We build pressure vessels and large pipe, and our overhead cranes lose hours moving them between welding, test and paint.
We want a battery-driven omnidirectional transfer cart with self-aligning roller stands, so that a vessel can be moved and then turned for welding where it lies.

1. Carry 30 t on the stands, or on the bare deck on four feet of 7.5 t each round its middle. The load's centre may lie 200 mm off the centre line.
2. Take vessels 450 to 2,200 mm across. Those of 1.6 m and over weigh up to 30 t, smaller ones up to 8 t. They need support at two places, 1.9 to 3.2 m apart.
3. Turn any of these for hours during welding, with skin speed adjustable up to 900 mm/min.
4. Travel in any direction and turn on the spot. Loaded, reach 18 m/min on the level, and climb and hold on our 3% ramp.
5. Pass a 2.6 m door and park in a 5.6 m bay. Deck no higher than 650 mm; empty mass no more than 8.5 t.
6. Clear 40 mm door rails when loaded, and accept 15 mm of unevenness in a concrete floor.
7. Run at 72 V to suit our chargers, and draw no more than 14.4 kW. One charge must cover two hours of loaded travel and four of turning.
8. Stand welding dust and short trips through rain; control electrics to IP54.
9. Stop for people on any side, with an emergency stop near each corner.
10. We and our sister works will take 30 a year, at about €130,000 each.

The maker should be an ordinary heavy-equipment firm: cutting, folding, welding, machining, gear cutting and assembly in-house, with suppliers for castings, forgings, mouldings, heat treatment, coatings, drives and electronics.

# The design

**What 30 t does to the wheels**

I allow 7.4 t for the cart, so 37.4 t stands on the floor. The 3% ramp asks 11 kN, and rolling drag at an assumed 1.5% adds 5.5 kN. The worst regular load has its centre 200 mm to one side.

The deck height and the door rule out large wheels. I compare three ways to move in any direction:

| Layout | With 30 t centred | Verdict |
|---|---|---|
| Four single steered wheels | 9.4 t each; a 410 x 200 press-on tyre bears 7.2 t | needs bigger tyres, a higher deck and four steering drives |
| Eight mecanum wheels | 4.7 t each, on narrow rollers | poor on door rails and joints |
| Four twin-wheel units, steered by wheel speed | 4.7 t a tyre | chosen |

The third also serves the price: the traction motors do the steering.

**Fitting the units under a low deck**

Each unit has two 410 mm wheels, 630 mm apart, below a 354 mm slewing ring that fits between them. The deck top comes to 550 mm. A turning unit sweeps a radius of about 450 mm. Inside the side girders that puts the unit centres 580 mm from the centre line, with 16 mm to spare when level. This narrow stance is the price of the door width.

The stands' common centre lies 120 mm off the middle along the cart when both are run in equally. With 200 mm of side offset, the worst tyre carries 30 x 0.535 x 0.672 / 2 + 0.9 = 6.3 t.

Each axle block rocks ±3.6° on a pin, so both wheels share the load. The cross beams are 25.4 mm plates on edge, not boxes, which lets the frame twist to follow the floor.

- Trunnion pin, 50 mm: 61.9 kN x 36.2 mm / 12,230 mm³ = 183 MPa.
- Stub axle, 90 mm, at the block's face: 61.9 kN x 190 mm / 71,570 mm³ = 164 MPa.

Both are of 42CrMo4, quenched and tempered.

**Steering sizes the motors, not the ramp**

Each wheel has a 7.7 N·m, 3,000 rpm servo motor, a 70:1 reducer and an 18-to-48-tooth gear stage: 187:1. At 88% efficiency that gives 1,265 N·m.

| Axis | Needed | Available |
|---|---|---|
| Travel | 16.5 kN on the ramp | 8 x 1,265 / 0.205 = 49 kN |
| Steering, each unit | 0.8 x 61.9 kN x 42.5 mm x 2 = 4.2 kN·m of scrub at the most loaded one | 1,265 / 0.205 x 0.63 = 3.9 kN·m; twice that at peak |
| Parking | 11 kN | 8 x 4 N·m x 187 / 0.205 = 29 kN |

The reducer sees 539 N·m at most in steady running, against its rated 650. The most loaded unit needs more than its rated torque for the few seconds of a steer, so steering has still to be tested on dry concrete. Stops limit it to ±150°, and travel uses ±120°.

**Eight rollers to spread a vessel's weight**

At 1.6 m and 30 t, each side of a stand carries 82 kN. One roller a side would take all of it; I allow 45 kN at rest on a 232 x 170 mm polyurethane tread. So each side gets a rocker with two rollers, which finds the vessel's curve by itself: 42 kN a roller. Smaller vessels lie on the four lower rollers.

The rocker's 40 mm pin sees 41.1 kN x 37 mm / 6,255 mm³ = 243 MPa, so it is of quenched and tempered bar.

For hours of turning I allow only 30 kN on each 120 mm of tread width, to keep the tread cool. Treads 120 mm wide would limit turning to about 21 t at 1.6 m and 22 t at 2.2 m. Larger rollers would mend this, but would lift the vessel and widen the stands. So the treads are 170 mm wide (120 x 42 / 30 = 168), and rockers, base beams and clamps are spaced to suit.

Only one stand is driven, which saves two gearmotors and their drives. Each of its rockers has a 650 N·m gearmotor geared to both rollers. Together they pull 2 x 810 / 0.116 = 14 kN at the skin. Drag of 3% on 30 t takes 8.8 kN; the other 5.2 kN lets a 1.6 m vessel be 5.2 x 0.8 / 294 = 14 mm out of balance. At 200 mm it would take 74 kN. I must ask the buyer whether vessels to be turned lie that far out; if so, they need counterweights or much stronger drives.

**Setting the stands by hand**

Spacing changes once a vessel, so powered travel isn't worth its cost. Sprung ball units lift an empty stand and let it roll. Four cam levers pull it down on nuts in two flush deck slots. The stands go from 1,640 to 3,645 mm apart.

**A frame from stock sections**

With four feet over the middles of the deck lids, bending reaches 147 kN x 1.15 m = 169 kN·m. The two 305 x 51 x 8 mm side girders alone would see 259 MPa, and the nearer one 308 with the load 200 mm aside; bearers and deck relieve them. S355 yields at 355.

The lids give access to battery and cabinet, and are the deck's weak place. A 7.5 t foot on one rib puts about 360 MPa into it, and two such feet on a lid overload the ledges at its sides. Feet there need sills that reach across the lid, from one track bearer to the other. To do without them, the ribs must be thicker and the ledges propped off the track bearers; the sizes have to be worked out, and the lids get heavier.

**Making thirty a year**

| Pieces | Material | Process, and what it asks |
|---|---|---|
| Girders, tracks, stringers | S355 | sawn stock; square ends, holes drilled in a jig |
| Deck, rockers, feet | S355 | cut plate; deck split to suit the cutting table |
| Ring pads | S355 | seats milled after welding, so that they lie true |
| Skirts, hoods, bay floors | S235 | cut, some folded |
| Wheel cores, 240 a year | ductile iron | sand cast; the number pays for a pattern, and pockets need draft |
| Gears that carry load | 16MnCr5 | hobbed, case-hardened, bores ground |
| Pins and stub axles | 42CrMo4 | turned and ground |
| Roller treads | polyurethane | moulded on the core, then turned true |
| Cabinet | DC01 | folded and welded tight |

Tyres, rings, bearings, reducers, motors, battery, drives and sensors are bought.

**Power, cables and people**

The battery holds 15.1 kWh. Two hours of travel take 5.5 kN x 0.345 m/s / 0.65 x 2 = 5.8 kWh, four of turning 0.74 kW / 0.8 x 4 = 3.7, and controls about 2. A limit of 200 A alone would let the drives take all 14.4 kW, and the 24 V converter takes up to 0.5 kW more. So the controller holds the drives to 13.9 kW, whatever the battery's voltage, and never lets them pass 200 A.

Six cables leave each unit on its steering axis, so steering only twists them. A drag chain in a deck trough feeds the driven stand. A scanner at each end and a sensor at each corner watch the surroundings.

**Assembly and tyre changes**

Weld the frame, mill the ring seats and paint. Screw in the slewing rings, lift in each complete bogie and push its pin in from the cart's end. Then fit cabinet, battery, harness, skirts and lids, and set the stands on last. To change an outboard tyre, steer the unit to its stop so that the wheel faces inboard, and jack the cart.

**Check against the brief**

| Need | Verdict |
|---|---|
| 30 t on the stands | to be tested with a proof load; 6.3 t on the worst tyre, of 7.2, with the stands run in equally |
| 30 t on the bare deck | missed for feet on the lids; with sills from bearer to bearer, to be tested |
| Vessel sizes and weights | geometry met, 400 to 2,500 mm for 450 to 2,200; 45 kN a tread to be tested |
| Support spacing | met, 1,640 to 3,645 mm for 1,900 to 3,200 |
| Turn up to 30 t for hours | 30 t at 1.6 m, with 42 kN a tread, and 8 t at 450 mm, to be tested for hours; balance open |
| Skin speed | met, 1,030 mm/min for 900 |
| Any direction, turn on the spot | to be tested on dry concrete |
| 18 m/min; ramp | met, 20.7 m/min; 49 kN drive and 29 kN brakes |
| Door and bay | met, 2,311 x 5,035 mm over lugs and scanner guards, for 2,600 and 5,600 |
| Deck height; mass | met, 550 mm of 650; 7.4 t of 8.5 estimated, without jacks and stronger lids, to be weighed |
| 40 mm clearance | 57 mm empty, about 50 loaded; to be tested. To climb a rail square on, four tyres need 4 x 46 kN x 0.122 m = 22 kN·m, and the motors give about 18 at peak: the buyer must say whether the rails have ramps |
| 15 mm unevenness | at 1 kN a mm of twist, about 7.1 t on the worst tyre, of 7.2; the ramp's share is to be worked out, then tested |
| 72 V, 14.4 kW | met; 13.9 kW for the drives and 0.5 for the 24 V converter. Whether the buyer's chargers suit a LiFePO4 battery is still to be asked |
| One charge | about 11.5 of 15.1 kWh; to be tested |
| Dust, rain, IP54 | missed at the driven stand's terminal box: its 21 mm inlet is open round two 9 mm cables, and needs sealed glands; the rest to be tested |
| Stops for people | field stops open: the model names no safety rating for scanners and sensors, so rated ones must be chosen, then tested; a button near each corner, met |
| €130,000 | not costed; served by steering without drives, one driven stand and stock sections |

The narrow stance sets two more limits. With one stand run right in and the other right out, a 30 t load must stay within 100 mm of the centre line, or 40 mm where the floor is 15 mm uneven; for the 200 mm asked, both must be run in equally. And about 6.6 t landed on the very edge of the bare deck heels the cart, if it weighs only 5.9 t without its stands: 5.9 t x 580 / 520. Its outer tyres or the skids then catch it, but with the wheels straight the slewing rings may be overloaded from about 17 t there, an estimate still to be tested. Whenever a crane serves the bare deck, four screw jacks under the side girders must therefore stand on the floor, with a lamp to show its driver that they are down and a lock on travel until they are up. Their size and places have to be worked out, and they add cost and weight.

The model that follows doesn't have the jacks, the stronger lids, the terminal box's sealed glands or safety-rated scanners and sensors yet. I won't release it without them.

design.py (build123d, millimetres) builds the pieces and their assembly, and ends with product, the parts list, where each made piece names the folder of its shop programs. Its other words: bodies: what moves as one, the first standing still; joins: how the copies of a body hold; joints: a tree, each at 0 in the pose drawn; stops: copies that meet at the end of a range; loops: pins that close a linkage; couples: gears, screws, belts and cables; rolls: how it runs on the floor; cables: drawn only; order: each copy with the way it comes from, and how far; show: about six seconds of the product at work; along: threaded on before the wire is fixed; carries: the load of its use; yearly: how many are made in a year; spec: the ratings, loads, sizes and flows of such a product; drives: what moves each axis; tools: tool points with their payload. Part 1 of 4:

FILE: design.py
"""30 t omnidirectional transfer cart with two self-aligning roller stands.

x runs across the deck, y along it (the hatch is at the -y end), z up.
"""
import math

from build123d import *


# ---------------------------------------------------------------- stock and fits
T1, T2, T3, T5, T6, T10, T13, T16 = 1.21, 2.28, 3.04, 4.76, 6.35, 9.53, 12.7, 15.88
T19, T25, T32, T38, T51, T152 = 19.05, 25.4, 31.75, 38.1, 50.8, 152.4
TUBE = 50.8
GIRDER = (TUBE, 304.8, 7.938)  # sections: width, height, wall
CROSS_BEAM = (T25, 304.8)  # plates on edge: the frame twists at about 1 kN a mm, and all four wheel units follow an uneven floor
BEARER = (101.6, 152.4, 7.938)
SQUARE = (TUBE, TUBE, 6.35)
LEDGE = (76.2, TUBE, 6.35)
CHANNEL = (127, TUBE, 9.525)
TRACK = (63.5, TUBE, 9.525)  # narrow, so that the wheel units' cables rise past it
TROUGH = (101.6, TUBE, 9.525)
PRESS, HEAVY_PRESS, LIGHT_PRESS, BEARING_PRESS, SLIP, RUN = 0.05, 0.09, 0.04, 0.02, 0.02, 0.06  # on the diameter
KEY_PRESS, SEAL_PRESS, WELD_GAP, CAP_LAP = 0.02, 0.3, 0.5, 1.5
LEAD_IN = 0.6
EDGE_BREAK = 0.4  # cut edges that a hand meets are ground so far at 45 degrees, and small pieces tumbled, before the coat; they are drawn square
PITCH = {3: 0.5, 4: 0.7, 5: 0.8, 6: 1, 8: 1.25, 10: 1.5, 12: 1.75, 16: 2, 20: 2.5}
CLEAR = {3: 3.4, 4: 4.5, 5: 5.5, 6: 6.6, 8: 9, 10: 11, 12: 13.5, 16: 17.5}
SINK = 2.24  # countersunk head over thread, ISO 10642


def polar(r, angle, centre=(0, 0)):
    return (centre[0] + r * math.cos(math.radians(angle)), centre[1] + r * math.sin(math.radians(angle)))


def bolt_circle(count, d, start=0, centre=(0, 0)):
    return [polar(d / 2, start + 360 * k / count, centre) for k in range(count)]


def corners(x, y):
    return [(i * x, j * y) for i in (-1, 1) for j in (-1, 1)]


# ---------------------------------------------------------------- frame and deck
DECK_W, DECK_L, DECK_Z, CORNER_R = 2200, 5000, 550, 60
UNDER_DECK = DECK_Z - T13
BEAM_TOP = UNDER_DECK - TUBE
SKIRT_TOP, SKIRT_BOTTOM = UNDER_DECK - CHANNEL[0], 95
OUT_X, OUT_Y = DECK_W / 2 - T3, DECK_L / 2 - T3
IN_X, IN_Y = OUT_X - TUBE, OUT_Y - TUBE
GIRDER_END, GIRDER_Z = DECK_L / 2 - CORNER_R, SKIRT_TOP - GIRDER[1] / 2
EDGE_Z, SIDE_EDGE_END, END_EDGE_END = UNDER_DECK - CHANNEL[0] / 2, 2350, 1035
UNIT_X, UNIT_Y, WHEEL_BAY = 580, 1700, 1000  # the units swing just clear of the girders
INNER_BEAM_Y, OUTER_BEAM_Y = (UNIT_Y + s * (WHEEL_BAY + CROSS_BEAM[0]) / 2 for s in (-1, 1))
MID_BAY, MID_BAY_Y = INNER_BEAM_Y - CROSS_BEAM[0], INNER_BEAM_Y / 2
PAD_W, PAD_Z, VENT, PAD_TIES, PIN_ACCESS = 500, BEAM_TOP - T38, 10, corners(170, 300), 70
FLOOR_W, FLOOR_Z, FLOOR_H = 880, 140, 130
FLOOR_TOP = FLOOR_Z + T10
SLOT_X, SLOT_W, SLOT_END = 600, 22, 2380  # the deck is welded up from plates that fit the cutting table
LID_X, LID_Y, LID_GAP, LEDGE_X = 478, 1102, 2, 470
LID_SCREWS, LID_EYES, LID_LAP = corners(460, 450), [(0, -450), (0, 450)], 30
LID_RIB, LID_RIBS, LID_RIB_PITCH = (850, 101.6), 5, 185
LONG_STRINGER_X, SHORT_STRINGER_X, SHORT_STRINGER_Y = 825, (-180, 0, 180), LID_Y - LID_LAP
TROUGH_X, TROUGH_Y, TROUGH_OPENING = 731, (-2420, -1300), (-2350, -1420)
TROUGH_FLOOR, TRACK_FLOOR = BEAM_TOP + TROUGH[2], BEAM_TOP + TRACK[2]
DRAIN_D, DRAIN_Y, WEEP_D, WEEP_Y = 16, 2240, 12, (300, 880)  # the tracks drain through their floor just outside the end cross beams, and outward beside cabinet and battery
SKID, SKID_Z = (260, T38), 57  # length and thickness; its sole leaves 50 of ground clearance under load
STOP_BLOCK = (T19, T38)
LASHING_LUG_Y, LIFTING_LUG_Y = (1900, 2340), (480, 1410)
LUG_EYE, LUG_R, LUG_HOLE = (62, 86), 38, 26  # from the foot of the edge channel's web
SKIRT_X, SKIRT_Y, SKIRT_GAP = 985, 2430, 0.5
SKIRT_SCREW_Z, SKIRT_SCREW_Y = (125, 385), (30, 820, 1610, 2410)
POST_X, HATCH_POST_X, POST_BOTTOM = (-972, -318, 318, 972), -788, 100  # the posts behind the skirts' screws
HATCH_X, HATCH_W, HATCH_TOP, HATCH_BOTTOM, HATCH_STEP = -555, 400, 303, 74, (30, 24)
HATCH_OPENING, MAGNETS = (340, 280), [(HATCH_X + s * 185, 120) for s in (-1, 1)]
HINGE_X, HINGE_L, HINGE_R, HINGE_OUT = (-700, -410), 40, 4, 6
HINGE_Z = HATCH_TOP + HINGE_R + 0.5
HATCH_SWING = 180 + math.degrees(math.atan((2 * HINGE_OUT - T1) / (HINGE_Z - HATCH_BOTTOM)))
CATCH, CATCH_Z = (40, 20, 12), UNDER_DECK - CHANNEL[2]  # under the edge channel's flange: it holds the hatch open
CATCH_OUT = (2 * HINGE_Z - HATCH_BOTTOM - CATCH_Z) * math.tan(math.radians(HATCH_SWING))
PANEL = (HATCH_X + 2, 195, 500, 150)  # centre x, centre z, width, height
PANEL_UNITS = {"Charge socket": (-122, 62, 36), "Key switch": (-52, 22.5, 24), "Charge gauge": (12, 52.5, 12), "Battery isolator": (108, 70, 40)}  # x, hole, height
PANEL_EARS, PANEL_DEPTH = 42, 60  # the depth includes terminals and lugs
PANEL_LEADS = {"Battery isolator": [(14, 14), (-14, 14)], "Key switch": [(0, 7)], "Charge socket": [(16, 5), (0, 10), (-16, 10)]}  # place on the unit's back, diameter
LIVE_UNITS, TERMINAL_COVER = ("Battery isolator", "Charge socket"), (50, 3, 2)  # those at 72 V have a cover on their back: depth, wall, and its stretch on the diameter
LAMP_X, LAMP_Z = 885, 484
STOP_BUTTON_Y, STOP_BUTTON_Z = 2325, 338
SCANNER_Z, SCANNER_SCREWS, SCANNER_CABLE = 470, [(-22, 0), (22, 0)], (0, -22)  # screws and cable hole
GUARD = (90, 104, 62)
# A corner sensor hangs head down, its axis outside the skirt: it scans under the lugs' eyes, to 2 degrees off the flank, and meets its fellow's field 0.1 m out from the cart's middle.
SENSOR_X, SENSOR_Y, SENSOR_W, SENSOR_BODY, SENSOR_HEAD = 1108, 2410, 50, 56, 30
SENSOR_SCREWS, SENSOR_PLUG = [(8, -14), (8, 14)], (30, 10)  # the plug: below its base, and its length
HOOD_L, HOOD_TOP, HOOD_FOOT_X, HOOD_LIP, HOOD_HOLE = 60, 505, 1059, 58, 20  # its cable hole
HUB_BOX_X, HUB_BOX_Z, HUB_BOX_EARS = 150, 390, 85
ALARM, ALARM_AT, ALARM_SCREWS = (66, 70, 40), (-60, 280), [(-45, 0), (45, 0)]  # the travel alarm, on each end cross beam
ANTENNA_AT, ANTENNA_STUD = (-240, 330), (16, 18)  # on the far end skirt

# ---------------------------------------------------------------- wheel units
# All four units are driven and steered. A tyre bears 7,200 kg: it has 4,660 under a centred 30 t, and 6,030 with one stand run right in.
# Over 6.6 t landed on the deck's edge heels it: 3.6 degrees onto its outer tyres, or, with the wheels turned, 7 onto its skids, from which 45 t there can't tip it.
# Travel uses 120 degrees of steering each way. At the stops an outboard wheel faces inboard, and has room to slide the 184 off its hub.
WHEEL_D, WHEEL_W, WHEEL_X, RIM_D, BAND_D = 410, 200, 315, 305, 324
AXLE_Z, TRUNNION_Z, BOGIE_ROCK, STEER = WHEEL_D / 2, 310, 3.6, 150
RING_H, RING_STEP, RING_BORE, RING_RACE = 47, 9, 180, 263
RING_GEAR, FEEDBACK_GEAR = (3, 116), (3, 20)  # module, teeth
RING_OUTER_SCREWS, RING_INNER_SCREWS, RING_SINK = bolt_circle(8, 304, 22.5), bolt_circle(6, 220), 17
RING_SEAT, PAD_SEAT, PLATE_SEAT = 3, (RING_RACE, 360), (RING_BORE - RUN, 274)  # milled after welding: depth; pilot and outside
RING_Z = PAD_Z + RING_SEAT - RING_H
RACE_Z = RING_Z - RING_STEP
SWIVEL_TOP = RACE_Z + RING_SEAT
SWIVEL_Z, SWIVEL_R, SWIVEL_NECK, SWIVEL_HEAD = SWIVEL_TOP - T32, 135, 84, (140, 68)
CABLE_HOLE, LINER_BORE, CABLE_FORK = 40, 168, (48, 295)  # the cables rise on the steering axis, through a fork in the axle block: its width and floor
TRACK_GUARD = (25, 2, 140)  # a rubber angle on the track's edge: leg, wall, length
ENCODER_Y = RING_GEAR[0] * (RING_GEAR[1] + FEEDBACK_GEAR[1]) / 2
ENCODER_SCREWS, FEEDBACK_Z, FEEDBACK_W, FEEDBACK_HUB = bolt_circle(3, 48, 90), SWIVEL_TOP + 12, 20, (26, 9)
ENCODER_SHAFT, ENCODER_POCKET = 9.98, (60, 24)  # 58 mm clamping flange: spigot 36 x 10, shaft 10 x 20
DOG_R, DOG_W = 203, T38
PROXIMITY_AT, PROXIMITY_Z = [polar(DOG_R, -90 + s * 14) for s in (1, -1)], PAD_Z - T10 - 2  # each sees the stop 9 degrees before the dog meets it
BLOCK_X, BLOCK_T, BLOCK_BOTTOM, BLOCK_SHOULDER, TOWER_X = 125, 146, 130, 275, 45
TOWER_TOP, HORN_W = 362, 20  # a horn at each end of the block stops the bogie: its sloping top lands flat on the steering plate, under the ring's race
HORN_TOP = [(x, TRUNNION_Z + (SWIVEL_Z - TRUNNION_Z - x * math.sin(math.radians(BOGIE_ROCK))) / math.cos(math.radians(BOGIE_ROCK))) for x in (BLOCK_X, BLOCK_X - HORN_W)]
BLOCK_SCREWS = corners(52, 50)
PIN_D, BUSH_D, BUSH_L, BUSH_FLANGE, SIDE_PLAY = 40, 50, 50, (66, 3), 1
TRUNNION_D, TRUNNION_HEAD, TRUNNION_FILLET = 50, (58, 6), 0.5  # the motor cables pass over the pin, and its head over the reducer
TRUNNION_BUSH_D, TRUNNION_BUSH_L, TRUNNION_FLANGE = 60, 40, (75, 5)  # short bushes, which bear close to the lugs
LUG_WALL = 25  # under the pin; the set screw is as long
LUG_IN = BLOCK_T / 2 + TRUNNION_FLANGE[1] + SIDE_PLAY
LUG_OUT = LUG_IN + T25
PIN_HEAD, TRUNNION_PIN_L = (48, 6), 2 * LUG_OUT + SIDE_PLAY
STUB_D, STUB_DEPTH, STUB_FILLET, STUB_LOCK_X, SHIM = 90, 120, 1.5, 30, 0.5  # the shim is picked to set the bearings' play
WHEEL_BEARING = (70, 110, 25)  # 32014: bore, outside, width
INNER_BEARING_X, OUTER_BEARING_X, CUP_SEAT = 255, 340, WHEEL_BEARING[1] - PRESS
STUB_END = OUTER_BEARING_X + WHEEL_BEARING[2]
HUB_IN, HUB_OUT, HUB_D, HUB_BODY_D, HUB_MOUTH = 148, 399, 140, 200, 115
WEB_X, WEB_T = 290, 25
CORE_POCKET = (250, 262)  # at the web, at the rim
WHEEL_SCREWS, JACK_HOLES = bolt_circle(8, 172, 22.5), bolt_circle(2, 172)
DRIVE_PINION, DRIVE_IDLER, DRIVE_GEAR, DRIVE_FACE = (5, 18), (5, 25), (5, 48), 42
PINION_X, PINION_FACE = BLOCK_X + 12, 56
IDLER_AT = DRIVE_GEAR[0] * (DRIVE_GEAR[1] + DRIVE_IDLER[1]) / 2
MOTOR_AT = IDLER_AT + DRIVE_GEAR[0] * (DRIVE_IDLER[1] + DRIVE_PINION[1]) / 2
CASE_R, CASE_WALL = (148, 100), 19
CASE_SCREWS = [polar(CASE_R[0] - CASE_WALL / 2, a) for a in (80, 130, 180, 230, 280)] + [polar(CASE_R[1] - CASE_WALL / 2, a, (MOTOR_AT, 0)) for a in (-80, 0, 80)]
WALL_X = BLOCK_X + T19
COVER_X = WALL_X + T51
IDLER_FOOT, IDLER_NOSE, CASE_SEAL_D, SEAL_W, NIPPLE_AT = 30, 25, 230, 12, (MOTOR_AT - 20, 55)
REDUCER_RATIO, REDUCER_L, REDUCER_PILOT, REDUCER_SHAFT, REDUCER_SCREWS = 70, 185, 130, 40, bolt_circle(4, 165, 45)
MOTOR_PILOT, MOTOR_SHAFT, MOTOR_SCREWS, MOTOR_NM, MOTOR_RPM = 110, 22, bolt_circle(4, 145, 45), 7.7, 3000
INPUT_SCREW_Z = 18 - REDUCER_L
MOTOR_PLUG = (83, -70)  # above the axis, behind the flange
HUB_KEY, PINION_KEY, MOTOR_KEY = (16, 10, 36, 6), (12, 8, 50, 5), (6, 6, 40, 3.5)  # DIN 6885: width, height, length, depth in the shaft
BACKLASH = 0.06  # of the module

# ---------------------------------------------------------------- roller stands (from the deck, under the stand's middle)
# The pair takes vessels of 400 to 2,500 across, and turns them at up to 1,030 mm a minute with a pull of 14 kN.
# From 1,400 across a vessel lies on all eight rollers (from 900 with the rest bolts screwed down); a smaller one lies on the lower four.
# A tread of 95 Shore A is taken to bear 45 kN at rest and 42 kN for hours of turning. With the angles of contact, the pair of stands is rated:
#   vessel across    2,500  1,400  900  400
#   carries, t          30     30   24   12
#   turns, t            30     28   22   11
STAND_Y, STAND_TRAVEL = {"near": -1700, "far": 1940}, 1000
PIVOT_X, PIVOT_Z, ARM, ARM_ANGLE, ARM_R, CROOK_R, ROCKER_SWING = 448, 320, 220, 60, 95, 110, 40
ROLLER_D, ROLLER_CORE_D, ROLLER_W, TREAD_R = 232, 180, 170, 5
ROLLER_AT = [polar(ARM, -ARM_ANGLE), polar(ARM, ARM_ANGLE)]
PLATE_IN = ROLLER_W / 2 + 5
PLATE_OUT = PLATE_IN + T19
TUBE_D, TUBE_BORE, TUBE_END = 70, 44.45, PLATE_OUT + 1.5
CHEEK_IN = TUBE_END + BUSH_FLANGE[1] + SIDE_PLAY
CHEEK_OUT = CHEEK_IN + T19
BASE_X, BASE_Y, BASE_TOP = 620, 190, T16 + CHANNEL[0]
BASE_IN = BASE_X - T13
END_TOP = PIVOT_Z + (BASE_IN - PIVOT_X) * math.tan(math.radians(ARM_ANGLE - ROCKER_SWING)) - ARM_R / math.cos(math.radians(ARM_ANGLE - ROCKER_SWING))
CHEEK_R, CHEEK_FOOT_X, COLLAR = 56, 345, (76, 14)
CROSS_PIN = (8, 75, 1.5)  # ISO 8752: diameter, length, wall; it locks the pivot pin in its collar, and shears at 850 N m against the bushes' 250
FOOT_X, FOOT_Y = (380, 660), (-455, 525)
REST_X, REST_Y, TIE_W = PIVOT_X - ARM, (PLATE_IN + PLATE_OUT) / 2, 80
ROLLER_BEARING, BEARING_FLOAT = (50, 90, 28), 1.5  # BS2-2210-2RS; only the one behind the gear is located, those under caps float
BOSS_D, BOSS_SEAT, BOSS_IN, BOSS_OUT, BOSS_LIP = 136, 124, 87, 124, 78
BEARING_Y, CAP_D, CAP_T, CAP_SCREWS = 91, 120, 6, bolt_circle(4, 106, 45)  # the bearing's place
SHAFT_D, SHAFT_NOSE = 55, 38
GUARD_Y, GUARD_WALL = 137, 15  # the guard's inside
GUARD_WALL_Y = GUARD_Y + T10
GUARD_COVER_Y = GUARD_WALL_Y + T38
CENTRE_IDLER, ROLLER_IDLER, ROLLER_GEAR, ROLLER_FACE = (4, 18), (4, 28), (4, 36), 35
ROLLER_GEAR_Y, PINION_HUB, THRUST_WASHER = GUARD_WALL_Y + (T38 - ROLLER_FACE) / 2, (60, 44), 1  # an idler has 1.1 of end play between its two washers
ROLLER_IDLER_AT = [polar(CENTRE_IDLER[0] * (CENTRE_IDLER[1] + ROLLER_IDLER[1]) / 2, s * ARM_ANGLE) for s in (-1, 1)]
RIGHT, LEFT = 0, 1  # which arm is the lower one; on it the gearmotor's pinion takes the idler's place
GUARD_SCREWS = [polar(ARM_R - GUARD_WALL / 2, s * (ARM_ANGLE + a), ROLLER_AT[s > 0]) for s in (-1, 1) for a in (-90, 0, 90)] + [polar(ARM_R - GUARD_WALL / 2, a) for a in (150, 210)]
SMALL_BUSH = (25, 32, ROLLER_FACE)
GEARMOTOR_L, GEARMOTOR_PILOT, GEARMOTOR_SHAFT, GEARMOTOR_SCREWS = 360, 110, 40, bolt_circle(8, 130, 22.5)
GEARMOTOR_PLUG = (-88, 195)  # beside the axis, behind the flange
ROLLER_KEY, GEAR_KEY, GEARMOTOR_KEY = (16, 10, 80, 6), (10, 8, 32, 5), (12, 8, 40, 5)
CLAMP_Y, CLAMP_BLOCK, CLAMP_SCREWS = 350, (-30, 65, 100, T51), [(40, -37), (40, 37)]
BALL_UNIT_X, BALL_UNIT_D, BALL_UNIT_DEPTH = 37, 40, 28
DISC_SPRINGS, DISC_T, CAM_WASHER, SPRING_POCKET = (40, 14.3, 3.6), 1.25, (35, 13, 5), (41, 7.6)  # the pair is 5.3 high when free, and presses with 1.6 kN
CAM_R, CAM_W, CAM_THROW, BARREL_D, CLAMP_ROD = 22, 40, 2, 20, 12
CAM_FLOOR, CAM_PAST = CLAMP_ROD / 2, 6  # shut, the slot's floor lies against the stud, CAM_PAST degrees past dead centre
LEVER_ANGLE, LEVER_L, LEVER_D, LEVER_SEAT = 35, 135, 14.287, (12, 10)  # the lever is bright bar
KNOB_D, KNOB_FLAT, KNOB_THREAD = 40, 17, (10, 14)  # DIN 319
CAM_CENTRE = polar(CAM_THROW, -90 - CAM_PAST)
LEVER_SHOULDER = CAM_R + CAM_THROW * math.cos(math.radians(LEVER_ANGLE + 90 + CAM_PAST))
CAM_HEIGHT = DISC_SPRINGS[2] + CAM_WASHER[2] - SPRING_POCKET[1] + CAM_R - CAM_CENTRE[1]  # of its barrel, above the block
CAM_Z = T16 + CLAMP_BLOCK[3] + CAM_HEIGHT
LEVER_SWING = 180 - LEVER_ANGLE + math.degrees(math.atan2(CAM_HEIGHT, CLAMP_BLOCK[2] / 2) - math.asin(LEVER_D / 2 / math.hypot(CAM_HEIGHT, CLAMP_BLOCK[2] / 2)))
CLAMP_OPEN = 150
HAMMER_NUT, HAMMER_TURN = (20.637, T16, 50), 60  # it drops through foot and slot, and turns until its mitred ends meet the track's legs
NUT_OPENING, CLAMP_ROD_L = (24, 68), 145  # the stud stands on the track's floor while the cam is spun on
GUIDE_Y, GUIDE_D, GUIDE_L, GUIDE_DEPTH = 425, 20, 35, 14  # the right slot alone guides the stand
TIE_MOUNT_X, TIE_MOUNT_Y, TIE_MOUNT = (-200, 50, 300), CHEEK_OUT + 30, 21
STAND_BACK = {"near": 0, "far": SLOT_END - STAND_Y["far"] - GUIDE_Y - GUIDE_D / 2}  # the near stand is at the end of its chain
EARTH_AT, EARTH_POST, EARTH_KNOB_Z = (635, 490), (44, 105), 85
BOX_X, BOX_Y, BOX_Z = (696, 826), (-50, 150), (50, 280)  # its top stays clear of the upper roller at the rocker's outer stop
BOX_MIDDLE = (sum(BOX_X) / 2, sum(BOX_Y) / 2)
BOX_SCREWS, BOX_GLANDS, BOX_INLET, BOX_END = corners(40, 65), [(25, 40), (-25, 40)], 26, 8
CHAIN_PITCH, CHAIN_W, CHAIN_H, CHAIN_R, CHAIN_BEND, CHAIN_HEAD, CHAIN_FOOT = 55, 60, 48, 22, 36, 28, 45
SAGGING_LINKS, CHAIN_SAG = 7, 12  # the links next to the stand also bend backward
CHAIN_HEADINGS = [0, 17, 17, 17, 17, 17, 21, 45, 78, 110, 143, 167] + [180] * 10  # of each link, down from -y
CHAIN_PINS = [(BOX_Y[0] - CHAIN_HEAD, TROUGH_FLOOR + CHAIN_H / 2 - DECK_Z + CHAIN_PITCH * sum(math.sin(math.radians(a)) for a in CHAIN_HEADINGS))]
for heading in CHAIN_HEADINGS:
    CHAIN_PINS.append(polar(CHAIN_PITCH, 180 + heading, CHAIN_PINS[-1]))
CHAIN_ANCHOR_Y, CHAIN_ANCHOR_X, CHAIN_SCREWS = CHAIN_PINS[-1][0] + CHAIN_FOOT, 20, [(-39, -15), (-39, 15)]

# ---------------------------------------------------------------- battery and cabinet
BATTERY, BATTERY_EAR, BATTERY_PLUG = (520, 760, 250), (360, 40, 6), (50, 30, 70)
BATTERY_SCREWS = corners(150, (BATTERY[1] + BATTERY_EAR[1]) / 2)
# The cabinet is welded tight and gasketed, IP54. Its 160 W of losses leave through the mounting plate and 2 m2 of sheet, at a rise of 15 K.
CABINET, MOUNT_H = (820, 760, 230), 25
CABINET_Z = FLOOR_TOP + MOUNT_H
PLATE_TOP = CABINET_Z + T2 + T6
MOUNTS = corners(375, 345)
ENTRY_X, ENTRY_Z, ENTRY, ENTRY_PITCH, ENTRY_COLUMNS, ENTRY_HOLE = 295, 155, (180, 66), 28, 6, 18
LANES = [ENTRY_X + (k - (ENTRY_COLUMNS - 1) / 2) * ENTRY_PITCH for k in range(ENTRY_COLUMNS)]  # the cables run straight on from their holes
WINDOW, WINDOW_Z = (190, 76, 20), CABINET_Z + ENTRY_Z  # in the middle cross beam: width, height, corner
RIM_OUT, RIM_IN, RIM_POST = 15, 12, (7.1, 8)  # the rim stands out from the walls, and in; the lid is screwed down on clinched standoffs
GASKET, CABINET_LID_H, CABINET_LID_GAP = (12, 8), 30, 1.2  # the gasket is drawn free; the lid squeezes it by 28%
CABINET_LID_SCREWS = [(s * (CABINET[0] + RIM_OUT) / 2, y) for s in (-1, 1) for y in (-280, 0, 280)] + [(x, s * (CABINET[1] + RIM_OUT) / 2) for s in (-1, 1) for x in (-300, 0, 300)]
BREATHER_D, BREATHER_Z = 12, 180
MODULES = {  # width, length, height, places on the plate
    "Traction drive": (150, 190, 75, corners(310, 185)),
    "Roller drive": (90, 130, 50, [(55, -210), (160, -210)]),
    "Converter": (110, 150, 60, [(-165, 200)]),
    "Precharge unit": (60, 100, 50, [(-65, 200)]),
    "Bus bar block": (130, 150, 50, [(60, 190)]),
    "Contactor": (75, 90, 85, [(-130, -215), (-45, -215)]),
    "Main fuse": (50, 130, 50, [(-200, -200)]),
}
MODULE_EAR = 10
RAIL_X, RAIL_L, RAIL_SCREWS = 70, 620, (-300, 300)
RAIL_MODULES = {"PLC": (150, 75, -140), "Safety relay": (110, 100, 0), "Radio receiver": (90, 60, 110), "Terminal strip": (140, 45, 250)}  # width, height, x
BOARD, BOARD_AT, BOARD_SCREWS, STANDOFF_H = (100, 70, 1.6), (-310, 0), corners(45, 30), 12
BOARD_INLET, BOARD_OUTLETS = (-24, -28), [(x, 28) for x in (-24, 0, 24)]


# ================================================================ features that many pieces share
X, Y, Z = Vector(1, 0, 0), Vector(0, 1, 0), Vector(0, 0, 1)
BASE = (Align.CENTER, Align.CENTER, Align.MIN)
HUNG = (Align.CENTER, Align.CENTER, Align.MAX)


def facing(origin, z, x):
    return Location(Plane(origin, x_dir=x, z_dir=z))


def level(z):
    return Location((0, 0, z))


def underside(z=0):
    return facing((0, 0, z), -Z, X)


def holes(face, spots, d, depth):
    with Locations(face), Locations(*spots):
        Cylinder(d / 2, depth, align=HUNG, mode=Mode.SUBTRACT)


def cone(face, spots, wide, narrow):
    with Locations(face), Locations(*spots):
        Cone(narrow / 2, wide / 2, (wide - narrow) / 2, align=HUNG, mode=Mode.SUBTRACT)


def blind_thread(face, spots, d, depth):
    holes(face, spots, d, depth)
    holes(face, spots, round(d - PITCH[d], 1), depth + 2 * PITCH[d])


def countersunk(face, spots, d, depth):
    holes(face, spots, CLEAR[d], depth)
    cone(face, spots, SINK * d, CLEAR[d])


def seat(face, spots, d, depth):
    holes(face, spots, d, depth)
    cone(face, spots, d + 2 * LEAD_IN, d)


def ring_seat(face, pilot, outside):
    """A slewing ring's seat, sunk round a pilot with a lead-in."""
    with BuildSketch(Plane(face).rotated((90, 0, 0))) as section:
        Polygon((pilot / 2 - LEAD_IN, 0), (pilot / 2, -LEAD_IN), (pilot / 2, -RING_SEAT), (outside / 2, -RING_SEAT), (outside / 2, 0), align=None)
    revolve(section.sketch, Axis.Z, mode=Mode.SUBTRACT)


def keyseat(d, z, key):
    """A closed seat in a shaft along z, on its +x side."""
    with BuildSketch(Plane((d / 2 - key[3], 0, z), x_dir=Z, z_dir=X)) as slot:
        SlotOverall(key[2], key[0] - KEY_PRESS)
    extrude(slot.sketch, amount=key[1], mode=Mode.SUBTRACT)


def keyway_top(d, key):
    return d / 2 + key[1] - key[3] + 0.3


def keyway(d, length, key):
    Box(keyway_top(d, key), key[0], length, align=(Align.MIN, Align.CENTER, Align.MIN), mode=Mode.SUBTRACT)


def stepped(outer, inner=(), start=0, edge=LEAD_IN):
    """Half section of a round piece from (diameter, z where it ends) steps; the outside corners are chamfered."""
    def stairs(steps):
        return [p for (d, z1), z0 in zip(steps, [start] + [z for _, z in steps]) for p in (Vector(d / 2, z0), Vector(d / 2, z1))]
    loop, points = stairs(outer) + stairs(inner or [(0, outer[-1][1])])[::-1], []
    for a, b, c in zip(loop[-1:] + loop, loop, loop[1:] + loop[:1]):
        cut = min(edge, 0.45 * (b - a).length, 0.45 * (c - b).length)
        outside = cut and b.X > 0 and (b - a).cross(c - b).Z > 0
        points += [b + (a - b).normalized() * cut, b + (c - b).normalized() * cut] if outside else [b]
    with BuildSketch(Plane.XZ) as section:
        Polygon(*[(p.X, p.Y) for p in points], align=None)
    return section.sketch


def gear_outline(module, teeth):
    """Involute teeth, 20 degrees, with the root that a hob (ISO 53) leaves; a tooth lies on +x."""
    pitch, alpha, step = module * teeth / 2, math.radians(20), 360 / teeth
    tip, corner, half = pitch + module, 0.3 * module, module * (math.pi / 2 - BACKLASH) / 2
    deep = 1.25 * module - corner
    aside = module * math.pi / 2 - half - deep * math.tan(alpha) - corner / math.cos(alpha)

    def flank(r):
        roll = math.acos(pitch * math.cos(alpha) / r)
        return r, math.degrees(half / pitch + math.tan(alpha) - alpha - math.tan(roll) + roll)

    def root(slope):
        x, y = pitch - deep - corner * math.sin(slope), deep / math.tan(slope) + corner * math.cos(slope)
        return math.hypot(x, y), step / 2 - math.degrees(math.atan2(y, x) - (deep / math.tan(slope) - aside) / pitch)
    foot = [root(math.radians(a)) for a in (90, 55, 36, 26, 20)]
    side = [foot[-1]] + [flank(foot[-1][0] + (tip - foot[-1][0]) * f) for f in (0.12, 0.35, 0.65, 1)]
    with BuildLine() as tooth:
        for s in (-1, 1):
            for curve in (foot, side):
                Spline(*[polar(r, s * a) for r, a in curve])
        ThreePointArc(polar(tip, -side[-1][1]), (tip, 0), polar(tip, side[-1][1]))
        ThreePointArc(polar(*foot[0]), polar(foot[0][0], step / 2), polar(foot[0][0], step - foot[0][1]))
    return Face(Wire([edge.rotate(Axis.Z, k * step) for k in range(teeth) for edge in tooth.edges()]))


def tangent(point, centre, r, side):
    """Where a line from the point touches the circle."""
    dx, dy = point[0] - centre[0], point[1] - centre[1]
    return polar(r, math.degrees(math.atan2(dy, dx) + side * math.acos(r / math.hypot(dx, dy))), centre)


def box_section(w, h, wall):
    with BuildSketch() as section:
        RectangleRounded(w, h, 1.5 * wall)
        RectangleRounded(w - 2 * wall, h - 2 * wall, 0.5 * wall, mode=Mode.SUBTRACT)
    return section.sketch


def channel_section(w, h, wall):
    """Its back lies on y = 0, its legs point to +y."""
    with BuildSketch() as section:
        Rectangle(w, h, align=(Align.CENTER, Align.MIN))
        with Locations((0, wall)):
            Rectangle(w - 2 * wall, h, align=(Align.CENTER, Align.MIN), mode=Mode.SUBTRACT)
    return section.sketch


def flange(way, outside, width, height, t, r, centre=0):
    """A flange folded up from a sheet on z = 0; its outer face lies `outside` from the origin along `way`."""
    with BuildSketch(Plane(way.cross(Z) * centre, x_dir=way, z_dir=way.cross(Z))) as profile:
        with Locations((outside - r - t, r + t)):
            Circle(r + t)
            Circle(r, mode=Mode.SUBTRACT)
            Rectangle(r + t, r + t, align=(Align.MIN, Align.MAX), mode=Mode.INTERSECT)
        with Locations((outside, r + t)):
            Rectangle(t, height - r - t, align=(Align.MAX, Align.MIN))
    extrude(profile.sketch, amount=width / 2, both=True)


def span(x, y):
    """A rectangle between two pairs of coordinates."""
    with BuildSketch() as area:
        with Locations((sum(x) / 2, sum(y) / 2)):
            Rectangle(abs(x[1] - x[0]), abs(y[1] - y[0]))
    return area.sketch


# ================================================================ frame (sections lie along z)
def make_side_girder():
    outer = facing((GIRDER[0] / 2, -GIRDER_Z, 0), X, -Z)  # spots: along the cart, height above the floor
    buttons = [(s * STOP_BUTTON_Y, STOP_BUTTON_Z) for s in (-1, 1)]
    with BuildPart() as girder:
        extrude(box_section(*GIRDER), amount=GIRDER_END, both=True)
        holes(outer, [(s * y, z) for s in (-1, 1) for y in SKIRT_SCREW_Y for z in SKIRT_SCREW_Z], 6, GIRDER[2])
        holes(outer, buttons, 22, GIRDER[2])  # M22 x 1.5
        holes(outer, buttons, 20.5, GIRDER[0])
        holes(facing((0, -GIRDER[1] / 2, 0), -Y, X), [(0, 0)], VENT, GIRDER[2])
    return girder.part


def make_cross_beam():
    """Its y is the height above the floor."""
    with BuildPart() as beam:
        extrude(span((-IN_X, IN_X), (BEAM_TOP - CROSS_BEAM[1], BEAM_TOP)), amount=CROSS_BEAM[0])
    return beam.part


def make_middle_cross_beam():
    """Its crest carries the edges of both lids."""
    with BuildPart() as beam:
        add(make_cross_beam())
        extrude(span((-LID_RIB[0] / 2, LID_RIB[0] / 2), (BEAM_TOP, UNDER_DECK)), amount=CROSS_BEAM[0])
        with BuildSketch():
            with Locations((-ENTRY_X, WINDOW_Z), (ENTRY_X, WINDOW_Z)):
                RectangleRounded(*WINDOW)
        extrude(amount=CROSS_BEAM[0], mode=Mode.SUBTRACT)
    return beam.part


def make_end_cross_beam():
    outer = level(CROSS_BEAM[0])
    with BuildPart() as beam:
        add(make_cross_beam())
        holes(outer, [(s * UNIT_X, TRUNNION_Z) for s in (-1, 1)], PIN_ACCESS, CROSS_BEAM[0])  # the trunnion pins go in and out through these
        blind_thread(outer, [(HUB_BOX_X + s * HUB_BOX_EARS, HUB_BOX_Z) for s in (-1, 1)], 5, 14)
        blind_thread(outer * Pos(*ALARM_AT), ALARM_SCREWS, 5, 14)
    return beam.part


def make_track_bearer():
    with BuildPart() as bearer:
        extrude(box_section(*BEARER), amount=MID_BAY / 2, both=True)
        holes(facing((0, -BEARER[1] / 2, 0), -Y, X), [(0, 0)], VENT, BEARER[2])
    return bearer.part


def make_side_channel():
    with BuildPart() as channel:
        extrude(channel_section(*CHANNEL), amount=SIDE_EDGE_END, both=True)
    return channel.part


def make_end_channel():
    web = facing((-EDGE_Z, CHANNEL[2], 0), Y, Z)  # spots: across the cart, height above the floor
    with BuildPart() as channel:
        extrude(channel_section(*CHANNEL), amount=END_EDGE_END, both=True)
        holes(web, [(s * LAMP_X, LAMP_Z) for s in (-1, 1)], 20, CHANNEL[2])  # M20 x 1.5
        holes(web * Pos(0, SCANNER_Z), SCANNER_SCREWS, CLEAR[5], CHANNEL[2])
        holes(web * Pos(0, SCANNER_Z), [SCANNER_CABLE], 14, CHANNEL[2])
    return channel.part


def make_track():
    """Its +x leg is the outer one."""
    with BuildPart() as track:
        extrude(channel_section(*TRACK), amount=IN_Y, both=True)
        holes(facing((0, TRACK[2], 0), Y, X), [(0, -DRAIN_Y), (0, DRAIN_Y)], DRAIN_D, TRACK[2])
        holes(facing((TRACK[0] / 2, TRACK[2] + WEEP_D / 2 + 0.2, 0), X, Z), [(s * y, 0) for s in (-1, 1) for y in WEEP_Y], WEEP_D, TRACK[2])
    return track.part


def make_chain_trough():
    along = TROUGH_Y[1] - STAND_Y["near"] - CHAIN_ANCHOR_Y
    with BuildPart() as trough:
        extrude(channel_section(*TROUGH), amount=TROUGH_Y[1] - TROUGH_Y[0])
        holes(facing((0, TROUGH[2], along), Y, X), [(s * CHAIN_ANCHOR_X, 0) for s in (-1, 1)], 6, TROUGH[2])
    return trough.part


def make_skid():
    """Its y is the height above the floor; it stands under a cross beam's end, against the girder."""
    with BuildPart() as skid:
        with BuildSketch() as outline:
            add(span((-SKID[0] / 2, SKID[0] / 2), (SKID_Z, BEAM_TOP - CROSS_BEAM[1])))
            chamfer(outline.vertices().group_by(Axis.Y)[0], SKIRT_BOTTOM - SKID_Z)
        extrude(amount=SKID[1])
    return skid.part


def make_long_stringer():
    with BuildPart() as stringer:
        extrude(box_section(*SQUARE), amount=IN_Y, both=True)
        holes(facing((0, -TUBE / 2, UNIT_Y), -Y, X), [(0, 0)], VENT, SQUARE[2])
    return stringer.part


def make_short_stringer():
    with BuildPart() as stringer:
        extrude(box_section(*SQUARE), amount=IN_Y - SHORT_STRINGER_Y)
        holes(facing((0, -TUBE / 2, WHEEL_BAY / 2), -Y, X), [(0, 0)], VENT, SQUARE[2])
    return stringer.part


def make_lid_ledge():
    spots = [(LID_SCREWS[-1][0] - LEDGE_X, s * LID_Y / 2 + e * LID_SCREWS[-1][1]) for s in (-1, 1) for e in (-1, 1)]
    with BuildPart() as ledge:
        extrude(box_section(*LEDGE), amount=INNER_BEAM_Y + TUBE / 2, both=True)
        holes(facing((0, TUBE / 2, 0), Y, X), spots, 6, LEDGE[2])
        holes(facing((0, -TUBE / 2, MID_BAY_Y), -Y, X), [(0, 0)], VENT, LEDGE[2])
    return ledge.part


def end_cap(w, h, wall):
    with BuildPart() as cap:
        with BuildSketch():
            RectangleRounded(w - 2 * (wall - CAP_LAP), h - 2 * (wall - CAP_LAP), 0.5 * wall + CAP_LAP)
        extrude(amount=T5)
    return cap.part


def make_girder_cap():
    return end_cap(*GIRDER)


def make_ledge_cap():
    return end_cap(*LEDGE)


def make_stringer_cap():
    return end_cap(*SQUARE)


def make_skirt_post():
    with BuildPart() as post:
        extrude(box_section(*SQUARE), amount=SKIRT_TOP - POST_BOTTOM)
        holes(facing((0, -TUBE / 2, -POST_BOTTOM), -Y, X), [(0, z) for z in SKIRT_SCREW_Z], 6, SQUARE[2])
    return post.part


def make_track_stop():
    with BuildPart() as stop:
        Box(*STOP_BLOCK, DECK_Z - TRACK_FLOOR, align=BASE)
    return stop.part


def make_wheel_pad():
    with BuildPart() as pad:
        Box(PAD_W, WHEEL_BAY, T38, align=BASE)
        ring_seat(underside(), *PAD_SEAT)
        holes(level(T38), [(0, 0)], RING_BORE, T38)
        holes(level(T38), RING_OUTER_SCREWS, 16, T38)
        holes(level(T38), PAD_TIES, CLEAR[10], T38)  # for clamps
    return pad.part


def make_steering_stop():
    half = 180 - STEER
    apex = (0, DOG_W / 2 / math.sin(math.radians(half)))  # its ends lie flat on the dog's flanks
    with BuildPart() as stop:
        with BuildSketch():
            Circle(DOG_R + 22)
            Circle(DOG_R - 17, mode=Mode.SUBTRACT)
            Polygon(apex, polar(3 * DOG_R, 90 - half, apex), polar(3 * DOG_R, 90 + half, apex), align=None, mode=Mode.INTERSECT)
        extrude(amount=T10)
    return stop.part


def bay_floor(spots, thread):
    bend = 2 * T10
    with BuildPart() as floor:
        Box(FLOOR_W, MID_BAY - 2 * (bend + T10), T10, align=BASE)
        for way in (Y, -Y):
            flange(way, MID_BAY / 2, FLOOR_W, FLOOR_H, T10, bend)
        holes(level(T10), spots, thread, T10)
        cone(underside(), spots, thread + 2 * EDGE_BREAK, thread)
    return floor.part


def make_battery_floor():
    return bay_floor(BATTERY_SCREWS, 10)


def make_cabinet_floor():
    return bay_floor(MOUNTS, 8)


def make_centre_deck():
    with BuildPart() as deck:
        with BuildSketch():
            add(span((-SLOT_X + SLOT_W / 2, SLOT_X - SLOT_W / 2), (0, SLOT_END)))
            add(span((-LID_X, LID_X), (0, LID_Y)), mode=Mode.SUBTRACT)
        extrude(amount=T13)
    return deck.part


def make_side_deck():
    with BuildPart() as deck:
        extrude(span((SLOT_X + SLOT_W / 2, DECK_W / 2), (-SLOT_END / 2, SLOT_END / 2)), amount=T13)
    return deck.part


def make_trough_deck():
    half = TROUGH[0] / 2 - TROUGH[2]
    with BuildPart() as deck:
        add(make_side_deck())
        extrude(span((TROUGH_X - half, TROUGH_X + half), [y + SLOT_END / 2 for y in TROUGH_OPENING]), amount=T13, mode=Mode.SUBTRACT)
    return deck.part


def make_end_deck():
    with BuildPart() as deck:
        with BuildSketch() as outline:
            Rectangle(DECK_W, DECK_L / 2 - SLOT_END, align=(Align.CENTER, Align.MIN))
            fillet(outline.vertices().group_by(Axis.Y)[-1], CORNER_R)
        extrude(amount=T13)
    return deck.part


def make_deck_lid():
    with BuildPart() as lid:
        Box(2 * (LID_X - LID_GAP), LID_Y - LID_GAP, T13, align=BASE)
        countersunk(level(T13), LID_SCREWS, 6, T13)
        holes(level(T13), LID_EYES, 12, T13)  # tapped for lifting eyes
    return lid.part


def make_lid_rib():
    """It hangs from y = 0, and tapers toward its ends."""
    half, deep = LID_RIB[0] / 2, LID_RIB[1]
    with BuildPart() as rib:
        with BuildSketch():
            Polygon((half, 0), (-half, 0), (-half, -deep / 2), (deep - half, -deep), (half - deep, -deep), (half, -deep / 2), align=None)
        extrude(amount=T13)
    return rib.part


def edge_lug(t, heel):
    """It fills the edge channel and stands out past the deck with an eye."""
    high, deep = CHANNEL[0] - 2 * CHANNEL[2], CHANNEL[1] - CHANNEL[2]
    with BuildPart() as lug:
        with BuildSketch():
            Polygon((0, 0), (deep, 0), *heel, tangent((heel or [(deep, 0)])[-1], LUG_EYE, LUG_R, 1), (LUG_EYE[0], high), (0, high), align=None)
            with Locations(LUG_EYE):
                Circle(LUG_R)
            add(span((0, deep + T3 + 1), (high, 2 * high)), mode=Mode.SUBTRACT)
        extrude(amount=t)
        holes(level(t), [LUG_EYE], LUG_HOLE, t)
    return lug.part


def make_lashing_lug():
    return edge_lug(T16, [])


def make_lifting_lug():
    return edge_lug(T25, [(80, 0), (LUG_EYE[0] + LUG_R, 24)])


def make_corner_post():
    straight = DECK_W / 2 - CORNER_R - SKIRT_X
    with BuildPart() as post:
        extrude(span((-CORNER_R - straight, -CORNER_R), (-(SKIRT_TOP - SKIRT_BOTTOM) / 2, (SKIRT_TOP - SKIRT_BOTTOM) / 2)), amount=T3)
        flange(X, 0, SKIRT_TOP - SKIRT_BOTTOM, DECK_L / 2 - SKIRT_Y, T3, CORNER_R - T3)
    return post.part


def make_corner_shelf():
    with BuildPart() as shelf:
        with BuildSketch():
            Circle(CORNER_R - T3)
            add(span((0, CORNER_R), (0, CORNER_R)), mode=Mode.INTERSECT)
            add(span((POST_X[-1] + TUBE / 2 - DECK_W / 2 + CORNER_R, 0), (0, CORNER_R - T3)))
        extrude(amount=T6)
    return shelf.part


def make_scanner_guard():
    with BuildPart() as guard:
        Box(GUARD[0], GUARD[1] - 4 * T3, T3, align=BASE)
        for way in (Y, -Y):
            flange(way, GUARD[1] / 2, GUARD[0], GUARD[2], T3, T3)
        holes(Pos(0, SCANNER_Z - EDGE_Z, T3), SCANNER_SCREWS, CLEAR[5], T3)
        holes(Pos(0, SCANNER_Z - EDGE_Z, T3), [SCANNER_CABLE], 14, T3)
    return guard.part


def make_sensor_hood():
    """Drawn upside down about the sensor's axis, +x outward. Its long leg stands on the girder; the short one leaves the window free."""
    inner, outer = SENSOR_X - HOOD_FOOT_X, SENSOR_W / 2 + 1 + T5
    with BuildPart() as hood:
        extrude(span((2 * T5 - inner, outer - 2 * T5), (-HOOD_L / 2, HOOD_L / 2)), amount=T5)
        flange(X, outer, HOOD_L, HOOD_LIP, T5, T5)
        flange(-X, inner, HOOD_L, HOOD_TOP - SKIRT_TOP, T5, T5)
        holes(level(T5), SENSOR_SCREWS, CLEAR[5], T5)
        holes(facing((-inner, 0, T5 + SENSOR_PLUG[0]), -X, Y), [(0, 0)], HOOD_HOLE, T5)
    return hood.part


def make_charge_panel():
    with BuildPart() as panel:
        Box(*PANEL[2:], T6, align=BASE)
        for x, d, _ in PANEL_UNITS.values():
            holes(level(T6), [(x, 0)], d, T6)
            holes(level(T6), [(x, -PANEL_EARS), (x, PANEL_EARS)], 5, T6)
    return panel.part


# ================================================================ skirts and hatch (y is the height above the floor)
def side_skirt_screws():
    return [(y, z) for y in SKIRT_SCREW_Y for z in SKIRT_SCREW_Z]


def end_skirt_screws(hatch):
    return [(x, z) for x in POST_X for z in SKIRT_SCREW_Z] + [(HATCH_POST_X, SKIRT_SCREW_Z[0])] * hatch


def make_side_skirt():
    with BuildPart() as skirt:
        extrude(span((SKIRT_GAP, SKIRT_Y - SKIRT_GAP), (SKIRT_BOTTOM, SKIRT_TOP)), amount=T3)
        holes(level(T3), side_skirt_screws(), CLEAR[6], T3)
        holes(level(T3), [(STOP_BUTTON_Y, STOP_BUTTON_Z)], 22.5, T3)
    return skirt.part


def end_skirt(hatch):
    with BuildPart() as skirt:
        extrude(span((SKIRT_GAP - SKIRT_X, SKIRT_X - SKIRT_GAP), (SKIRT_BOTTOM, SKIRT_TOP)), amount=T3)
        holes(level(T3), end_skirt_screws(hatch), CLEAR[6], T3)
    return skirt.part


def make_end_skirt():
    with BuildPart() as skirt:
        add(end_skirt(False))
        holes(level(T3), [ANTENNA_AT], ANTENNA_STUD[0] + 0.5, T3)
    return skirt.part

def make_hatch_skirt():
    with BuildPart() as skirt:
        add(end_skirt(True))
        extrude(span((HATCH_X - HATCH_OPENING[0] / 2, HATCH_X + HATCH_OPENING[0] / 2), (0, HATCH_OPENING[1])), amount=T3, mode=Mode.SUBTRACT)
        holes(level(T3), MAGNETS, 12.2, T3)
    return skirt.part


def make_hatch():
    with BuildPart() as hatch:
        with BuildSketch() as outline:
            add(span((-HATCH_W / 2, HATCH_W / 2), (HATCH_BOTTOM, HATCH_TOP)))
            add(span((-HATCH_W / 2, HATCH_STEP[0] - HATCH_W / 2), (HATCH_BOTTOM, HATCH_BOTTOM + HATCH_STEP[1])), mode=Mode.SUBTRACT)
            fillet(outline.vertices(), 6)
        extrude(amount=T1)
    return hatch.part


def make_button_collar():
    with BuildPart() as collar:
        revolve(stepped([(100, 16)], [(22.5, 4), (86, 16)], edge=1), Axis.Z)
    return collar.part


# ================================================================ wheel units (round pieces: z is the distance from the steering axis)
def make_steering_plate():
    """One tab carries the encoder, the other the dog and the switches; their necks leave the ring's screws free."""
    with BuildPart() as plate:
        with BuildSketch():
            Circle(SWIVEL_R)
            with Locations((0, 20)):
                RectangleRounded(SWIVEL_NECK, 2 * (ENCODER_Y + 20), 20)
            with Locations((0, -DOG_R)):
                RectangleRounded(*SWIVEL_HEAD, 20)
        extrude(amount=T32)
        ring_seat(level(T32), *PLATE_SEAT)
        holes(level(T32), RING_INNER_SCREWS, 16, T32)
        holes(level(T32), [(0, 0)], CABLE_HOLE, T32)
        holes(level(T32), [(0, ENCODER_Y)], 36.1, T32)
        holes(Pos(0, ENCODER_Y, T32), ENCODER_SCREWS, CLEAR[4], T32)
        holes(Pos(0, ENCODER_Y) * underside(), [(0, 0)], *ENCODER_POCKET)
        holes(level(T32), PROXIMITY_AT, 12, T32)  # M12 x 1
    return plate.part


def make_trunnion_lug():
    below = TRUNNION_D / 2 + LUG_WALL
    with BuildPart() as lug:
        with BuildSketch():
            with Locations((0, TOWER_X - below)):
                Circle(TOWER_X)
            add(span((-TOWER_X, TOWER_X), (TOWER_X - below, SWIVEL_Z - TRUNNION_Z)))
        extrude(amount=T25)
        seat(level(T25), [(0, 0)], TRUNNION_D, T25)
        holes(facing((0, -below, T25 / 2), -Y, X), [(0, 0)], 8, below)
    return lug.part


def make_steering_dog():
    with BuildPart() as dog:
        Box(DOG_W, DOG_W, PAD_Z - SWIVEL_TOP - 2, align=BASE)
    return dog.part


def make_feedback_pinion():
    with BuildPart() as pinion:
        extrude(gear_outline(*FEEDBACK_GEAR), amount=FEEDBACK_W, dir=Z)
        Cylinder(FEEDBACK_HUB[0] / 2, FEEDBACK_W + FEEDBACK_HUB[1], align=BASE)
        seat(level(FEEDBACK_W + FEEDBACK_HUB[1]), [(0, 0)], 10, FEEDBACK_W + FEEDBACK_HUB[1])
        holes(facing((FEEDBACK_HUB[0] / 2, 0, FEEDBACK_W + FEEDBACK_HUB[1] / 2), X, Y), [(0, 0)], 4, FEEDBACK_HUB[0] / 2)
    return pinion.part


def make_axle_block():
    """Drawn from the axle's height, its thickness along z."""
    with BuildPart() as block:
        with BuildSketch() as outline:
            add(span((-BLOCK_X, BLOCK_X), (BLOCK_BOTTOM - AXLE_Z, BLOCK_SHOULDER - AXLE_Z)))
            add(span((-TOWER_X, TOWER_X), (0, TOWER_TOP - AXLE_Z)))
            for s in (-1, 1):
                Polygon(*[(s * x, z - AXLE_Z) for x, z in ((BLOCK_X - HORN_W, AXLE_Z), (BLOCK_X, AXLE_Z), *HORN_TOP)][::s], align=None)
            fillet(outline.vertices().group_by(Axis.Y)[1], 10)
        extrude(amount=BLOCK_T)
        seat(level(BLOCK_T), [(0, TRUNNION_Z - AXLE_Z)], TRUNNION_BUSH_D, BLOCK_T)
        cone(underside(), [(0, AXLE_Z - TRUNNION_Z)], TRUNNION_BUSH_D + 2 * LEAD_IN, TRUNNION_BUSH_D)
        with Locations((0, CABLE_FORK[1] - AXLE_Z, BLOCK_T / 2)):
            Box(2 * TOWER_X, TOWER_TOP - CABLE_FORK[1], CABLE_FORK[0], align=(Align.CENTER, Align.MIN, Align.CENTER), mode=Mode.SUBTRACT)
        for s in (-1, 1):
            end = facing((s * BLOCK_X, 0, BLOCK_T / 2), s * X, Z)
            seat(end, [(0, 0)], STUB_D, STUB_DEPTH)
            blind_thread(end, BLOCK_SCREWS, 12, 24)
        holes(facing((0, BLOCK_BOTTOM - AXLE_Z, BLOCK_T / 2), -Y, X), [(-STUB_LOCK_X, 0), (STUB_LOCK_X, 0)], CLEAR[16], AXLE_Z - BLOCK_BOTTOM)
    return block.part


def headed_pin(length, d=PIN_D, head=PIN_HEAD):
    with BuildPart() as pin:
        revolve(stepped([(d - RUN, 0), head], start=-length, edge=1), Axis.Z)
    return pin.part


def make_trunnion_pin():
    """Quenched and tempered; the fillet under its head lies in the lug's lead-in."""
    with BuildPart() as pin:
        add(headed_pin(TRUNNION_PIN_L, TRUNNION_D, TRUNNION_HEAD))
        fillet(pin.edges().filter_by(GeomType.CIRCLE).filter_by_position(Axis.Z, -0.01, 0.01).sort_by(SortBy.RADIUS)[0], TRUNNION_FILLET)
        blind_thread(level(TRUNNION_HEAD[1]), [(0, 0)], 16, 24)  # for a puller
        blind_thread(underside(-TRUNNION_PIN_L), [(0, 0)], 16, 46)
    return pin.part


def make_stub_axle():
    """Shrunk into the block at its full diameter, and locked by a screw from below; the cones slide on."""
    journal = WHEEL_BEARING[0] - SLIP
    steps = [(STUB_D + HEAVY_PRESS, BLOCK_X), (STUB_D - RUN, INNER_BEARING_X), (journal, STUB_END - SHIM)]
    with BuildPart() as axle:
        revolve(stepped(steps, start=BLOCK_X - STUB_DEPTH, edge=1), Axis.Z)
        fillet([e for e in axle.edges().filter_by(GeomType.CIRCLE) if abs(2 * e.radius - journal) < 0.01 and e.arc_center.Z < OUTER_BEARING_X], STUB_FILLET)
        blind_thread(level(STUB_END - SHIM), [(0, 0)], 16, 46)
        blind_thread(facing((0, -(STUB_D + HEAVY_PRESS) / 2, STUB_LOCK_X), -Y, X), [(0, 0)], 16, 24)
    return axle.part


def make_axle_washer():
    with BuildPart() as washer:
        Cylinder(43, T10, align=BASE)
        holes(level(T10), [(0, 0)], CLEAR[16], T10)
    return washer.part


def make_drive_hub():
    """The case's seal runs on its widest diameter, so that the cover goes on and off over it."""
    outer = [(HUB_D + HEAVY_PRESS, HUB_IN + DRIVE_FACE), (HUB_BODY_D, WEB_X), (HUB_D - RUN, HUB_OUT)]
    inner = [(HUB_MOUTH, INNER_BEARING_X - 2), (CUP_SEAT, INNER_BEARING_X + WHEEL_BEARING[2]), (100, OUTER_BEARING_X), (CUP_SEAT, HUB_OUT)]
    with BuildPart() as hub:
        revolve(stepped(outer, inner, start=HUB_IN, edge=1), Axis.Z)
        blind_thread(level(WEB_X), WHEEL_SCREWS, 12, 24)
        keyseat(HUB_D, HUB_IN + DRIVE_FACE / 2 - 1, HUB_KEY)
    return hub.part


def make_wheel_core():
    inside, outside = WHEEL_X - WHEEL_W / 2, WHEEL_X + WHEEL_W / 2
    with BuildPart() as core:
        revolve(stepped([(RIM_D + HEAVY_PRESS, outside)], [(HUB_D, outside)], start=inside, edge=1), Axis.Z)
        for face, depth in ((underside(inside), WEB_X - inside), (level(outside), outside - WEB_X - WEB_T)):
            with Locations(face):
                Cone(CORE_POCKET[0] / 2, CORE_POCKET[1] / 2, depth, align=HUNG, mode=Mode.SUBTRACT)
        fillet([e for e in core.edges().filter_by(GeomType.CIRCLE) if abs(2 * e.radius - CORE_POCKET[0]) < 0.1], 8)
        cone(underside(WEB_X), [(0, 0)], HUB_D + 2, HUB_D)
        holes(level(WEB_X + WEB_T), WHEEL_SCREWS, CLEAR[12], WEB_T)
        holes(level(WEB_X + WEB_T), JACK_HOLES, 10, WEB_T)
    return core.part


def case_outline(inset=0):
    big, small = (r - inset for r in CASE_R)
    turn = math.degrees(math.acos((big - small) / MOTOR_AT))
    with BuildSketch() as outline:
        with BuildLine():
            ThreePointArc(polar(big, turn), (-big, 0), polar(big, -turn))
            ThreePointArc(polar(small, -turn, (MOTOR_AT, 0)), (MOTOR_AT + small, 0), polar(small, turn, (MOTOR_AT, 0)))
            for s in (-1, 1):
                Line(polar(big, s * turn), polar(small, s * turn, (MOTOR_AT, 0)))
        make_face()
    return outline.sketch


def make_case_plate():
    with BuildPart() as plate:
        extrude(case_outline(), amount=T19)
        for x, d in ((0, STUB_D), (IDLER_AT, IDLER_FOOT), (MOTOR_AT, REDUCER_PILOT)):
            seat(level(T19), [(x, 0)], d, T19)
        countersunk(level(T19), BLOCK_SCREWS, 12, T19)
        countersunk(Pos(MOTOR_AT, 0, T19), REDUCER_SCREWS, 10, T19)
        holes(level(T19), CASE_SCREWS, 8, T19)
    return plate.part


def make_case_wall():
    with BuildPart() as wall:
        extrude(case_outline(), amount=T51)
        extrude(case_outline(CASE_WALL), amount=T51, mode=Mode.SUBTRACT)
        holes(level(T51), CASE_SCREWS, CLEAR[8], T51)
    return wall.part


def make_case_cover():
    with BuildPart() as cover:
        extrude(case_outline(), amount=T13)
        for x, d in ((0, CASE_SEAL_D), (IDLER_AT, IDLER_NOSE)):
            seat(level(T13), [(x, 0)], d, T13)
        countersunk(level(T13), CASE_SCREWS, 8, T13)
        holes(level(T13), [NIPPLE_AT], 10, T13)  # M10 x 1
    return cover.part


def make_drive_idler_pin():
    with BuildPart() as pin:
        revolve(stepped([(IDLER_FOOT + PRESS, 0), (PIN_D - RUN, T51), (IDLER_NOSE - RUN, T51 + T13 - 1)], start=1 - T19), Axis.Z)
    return pin.part


def spur_gear(gear, face, bore, key=None, hub=None):
    long = hub[1] if hub else face
    with BuildPart() as wheel:
        extrude(gear_outline(*gear), amount=face, dir=Z)
        if hub:
            Cylinder(hub[0] / 2, long, align=BASE)
        seat(level(long), [(0, 0)], bore, long)
        cone(underside(), [(0, 0)], bore + 2 * LEAD_IN, bore)
        if key:
            keyway(bore, long, key)
    return wheel.part


def make_drive_gear():
    return spur_gear(DRIVE_GEAR, DRIVE_FACE, HUB_D, HUB_KEY)


def make_drive_idler():
    return spur_gear(DRIVE_IDLER, DRIVE_FACE, BUSH_D)


def make_drive_pinion():
    return spur_gear(DRIVE_PINION, PINION_FACE, REDUCER_SHAFT, PINION_KEY)


# ================================================================ stand base
def make_stand_foot():
    """The right foot; the left one is the same plate turned over."""
    clamps = [(SLOT_X, s * CLAMP_Y) for s in (-1, 1)]
    with BuildPart() as foot:
        with BuildSketch() as outline:
            add(span(FOOT_X, FOOT_Y))
            fillet(outline.vertices(), 20)
            with Locations(*clamps):  # under each clamp block, the way for its nut and its ball unit
                RectangleRounded(*NUT_OPENING, 3, mode=Mode.SUBTRACT)
                Rectangle(BALL_UNIT_X, BALL_UNIT_D + 3, align=(Align.MAX, Align.CENTER), mode=Mode.SUBTRACT)
                with Locations((-BALL_UNIT_X, 0)):
                    Circle((BALL_UNIT_D + 3) / 2, mode=Mode.SUBTRACT)
        extrude(amount=T16)
        holes(level(T16), [(x - u, y + v) for x, y in clamps for u, v in CLAMP_SCREWS], 8, T16)
        holes(level(T16), [(SLOT_X, s * GUIDE_Y) for s in (-1, 1)], GUIDE_D, T16)
        holes(level(T16), [EARTH_AT], 12, T16)
    return foot.part
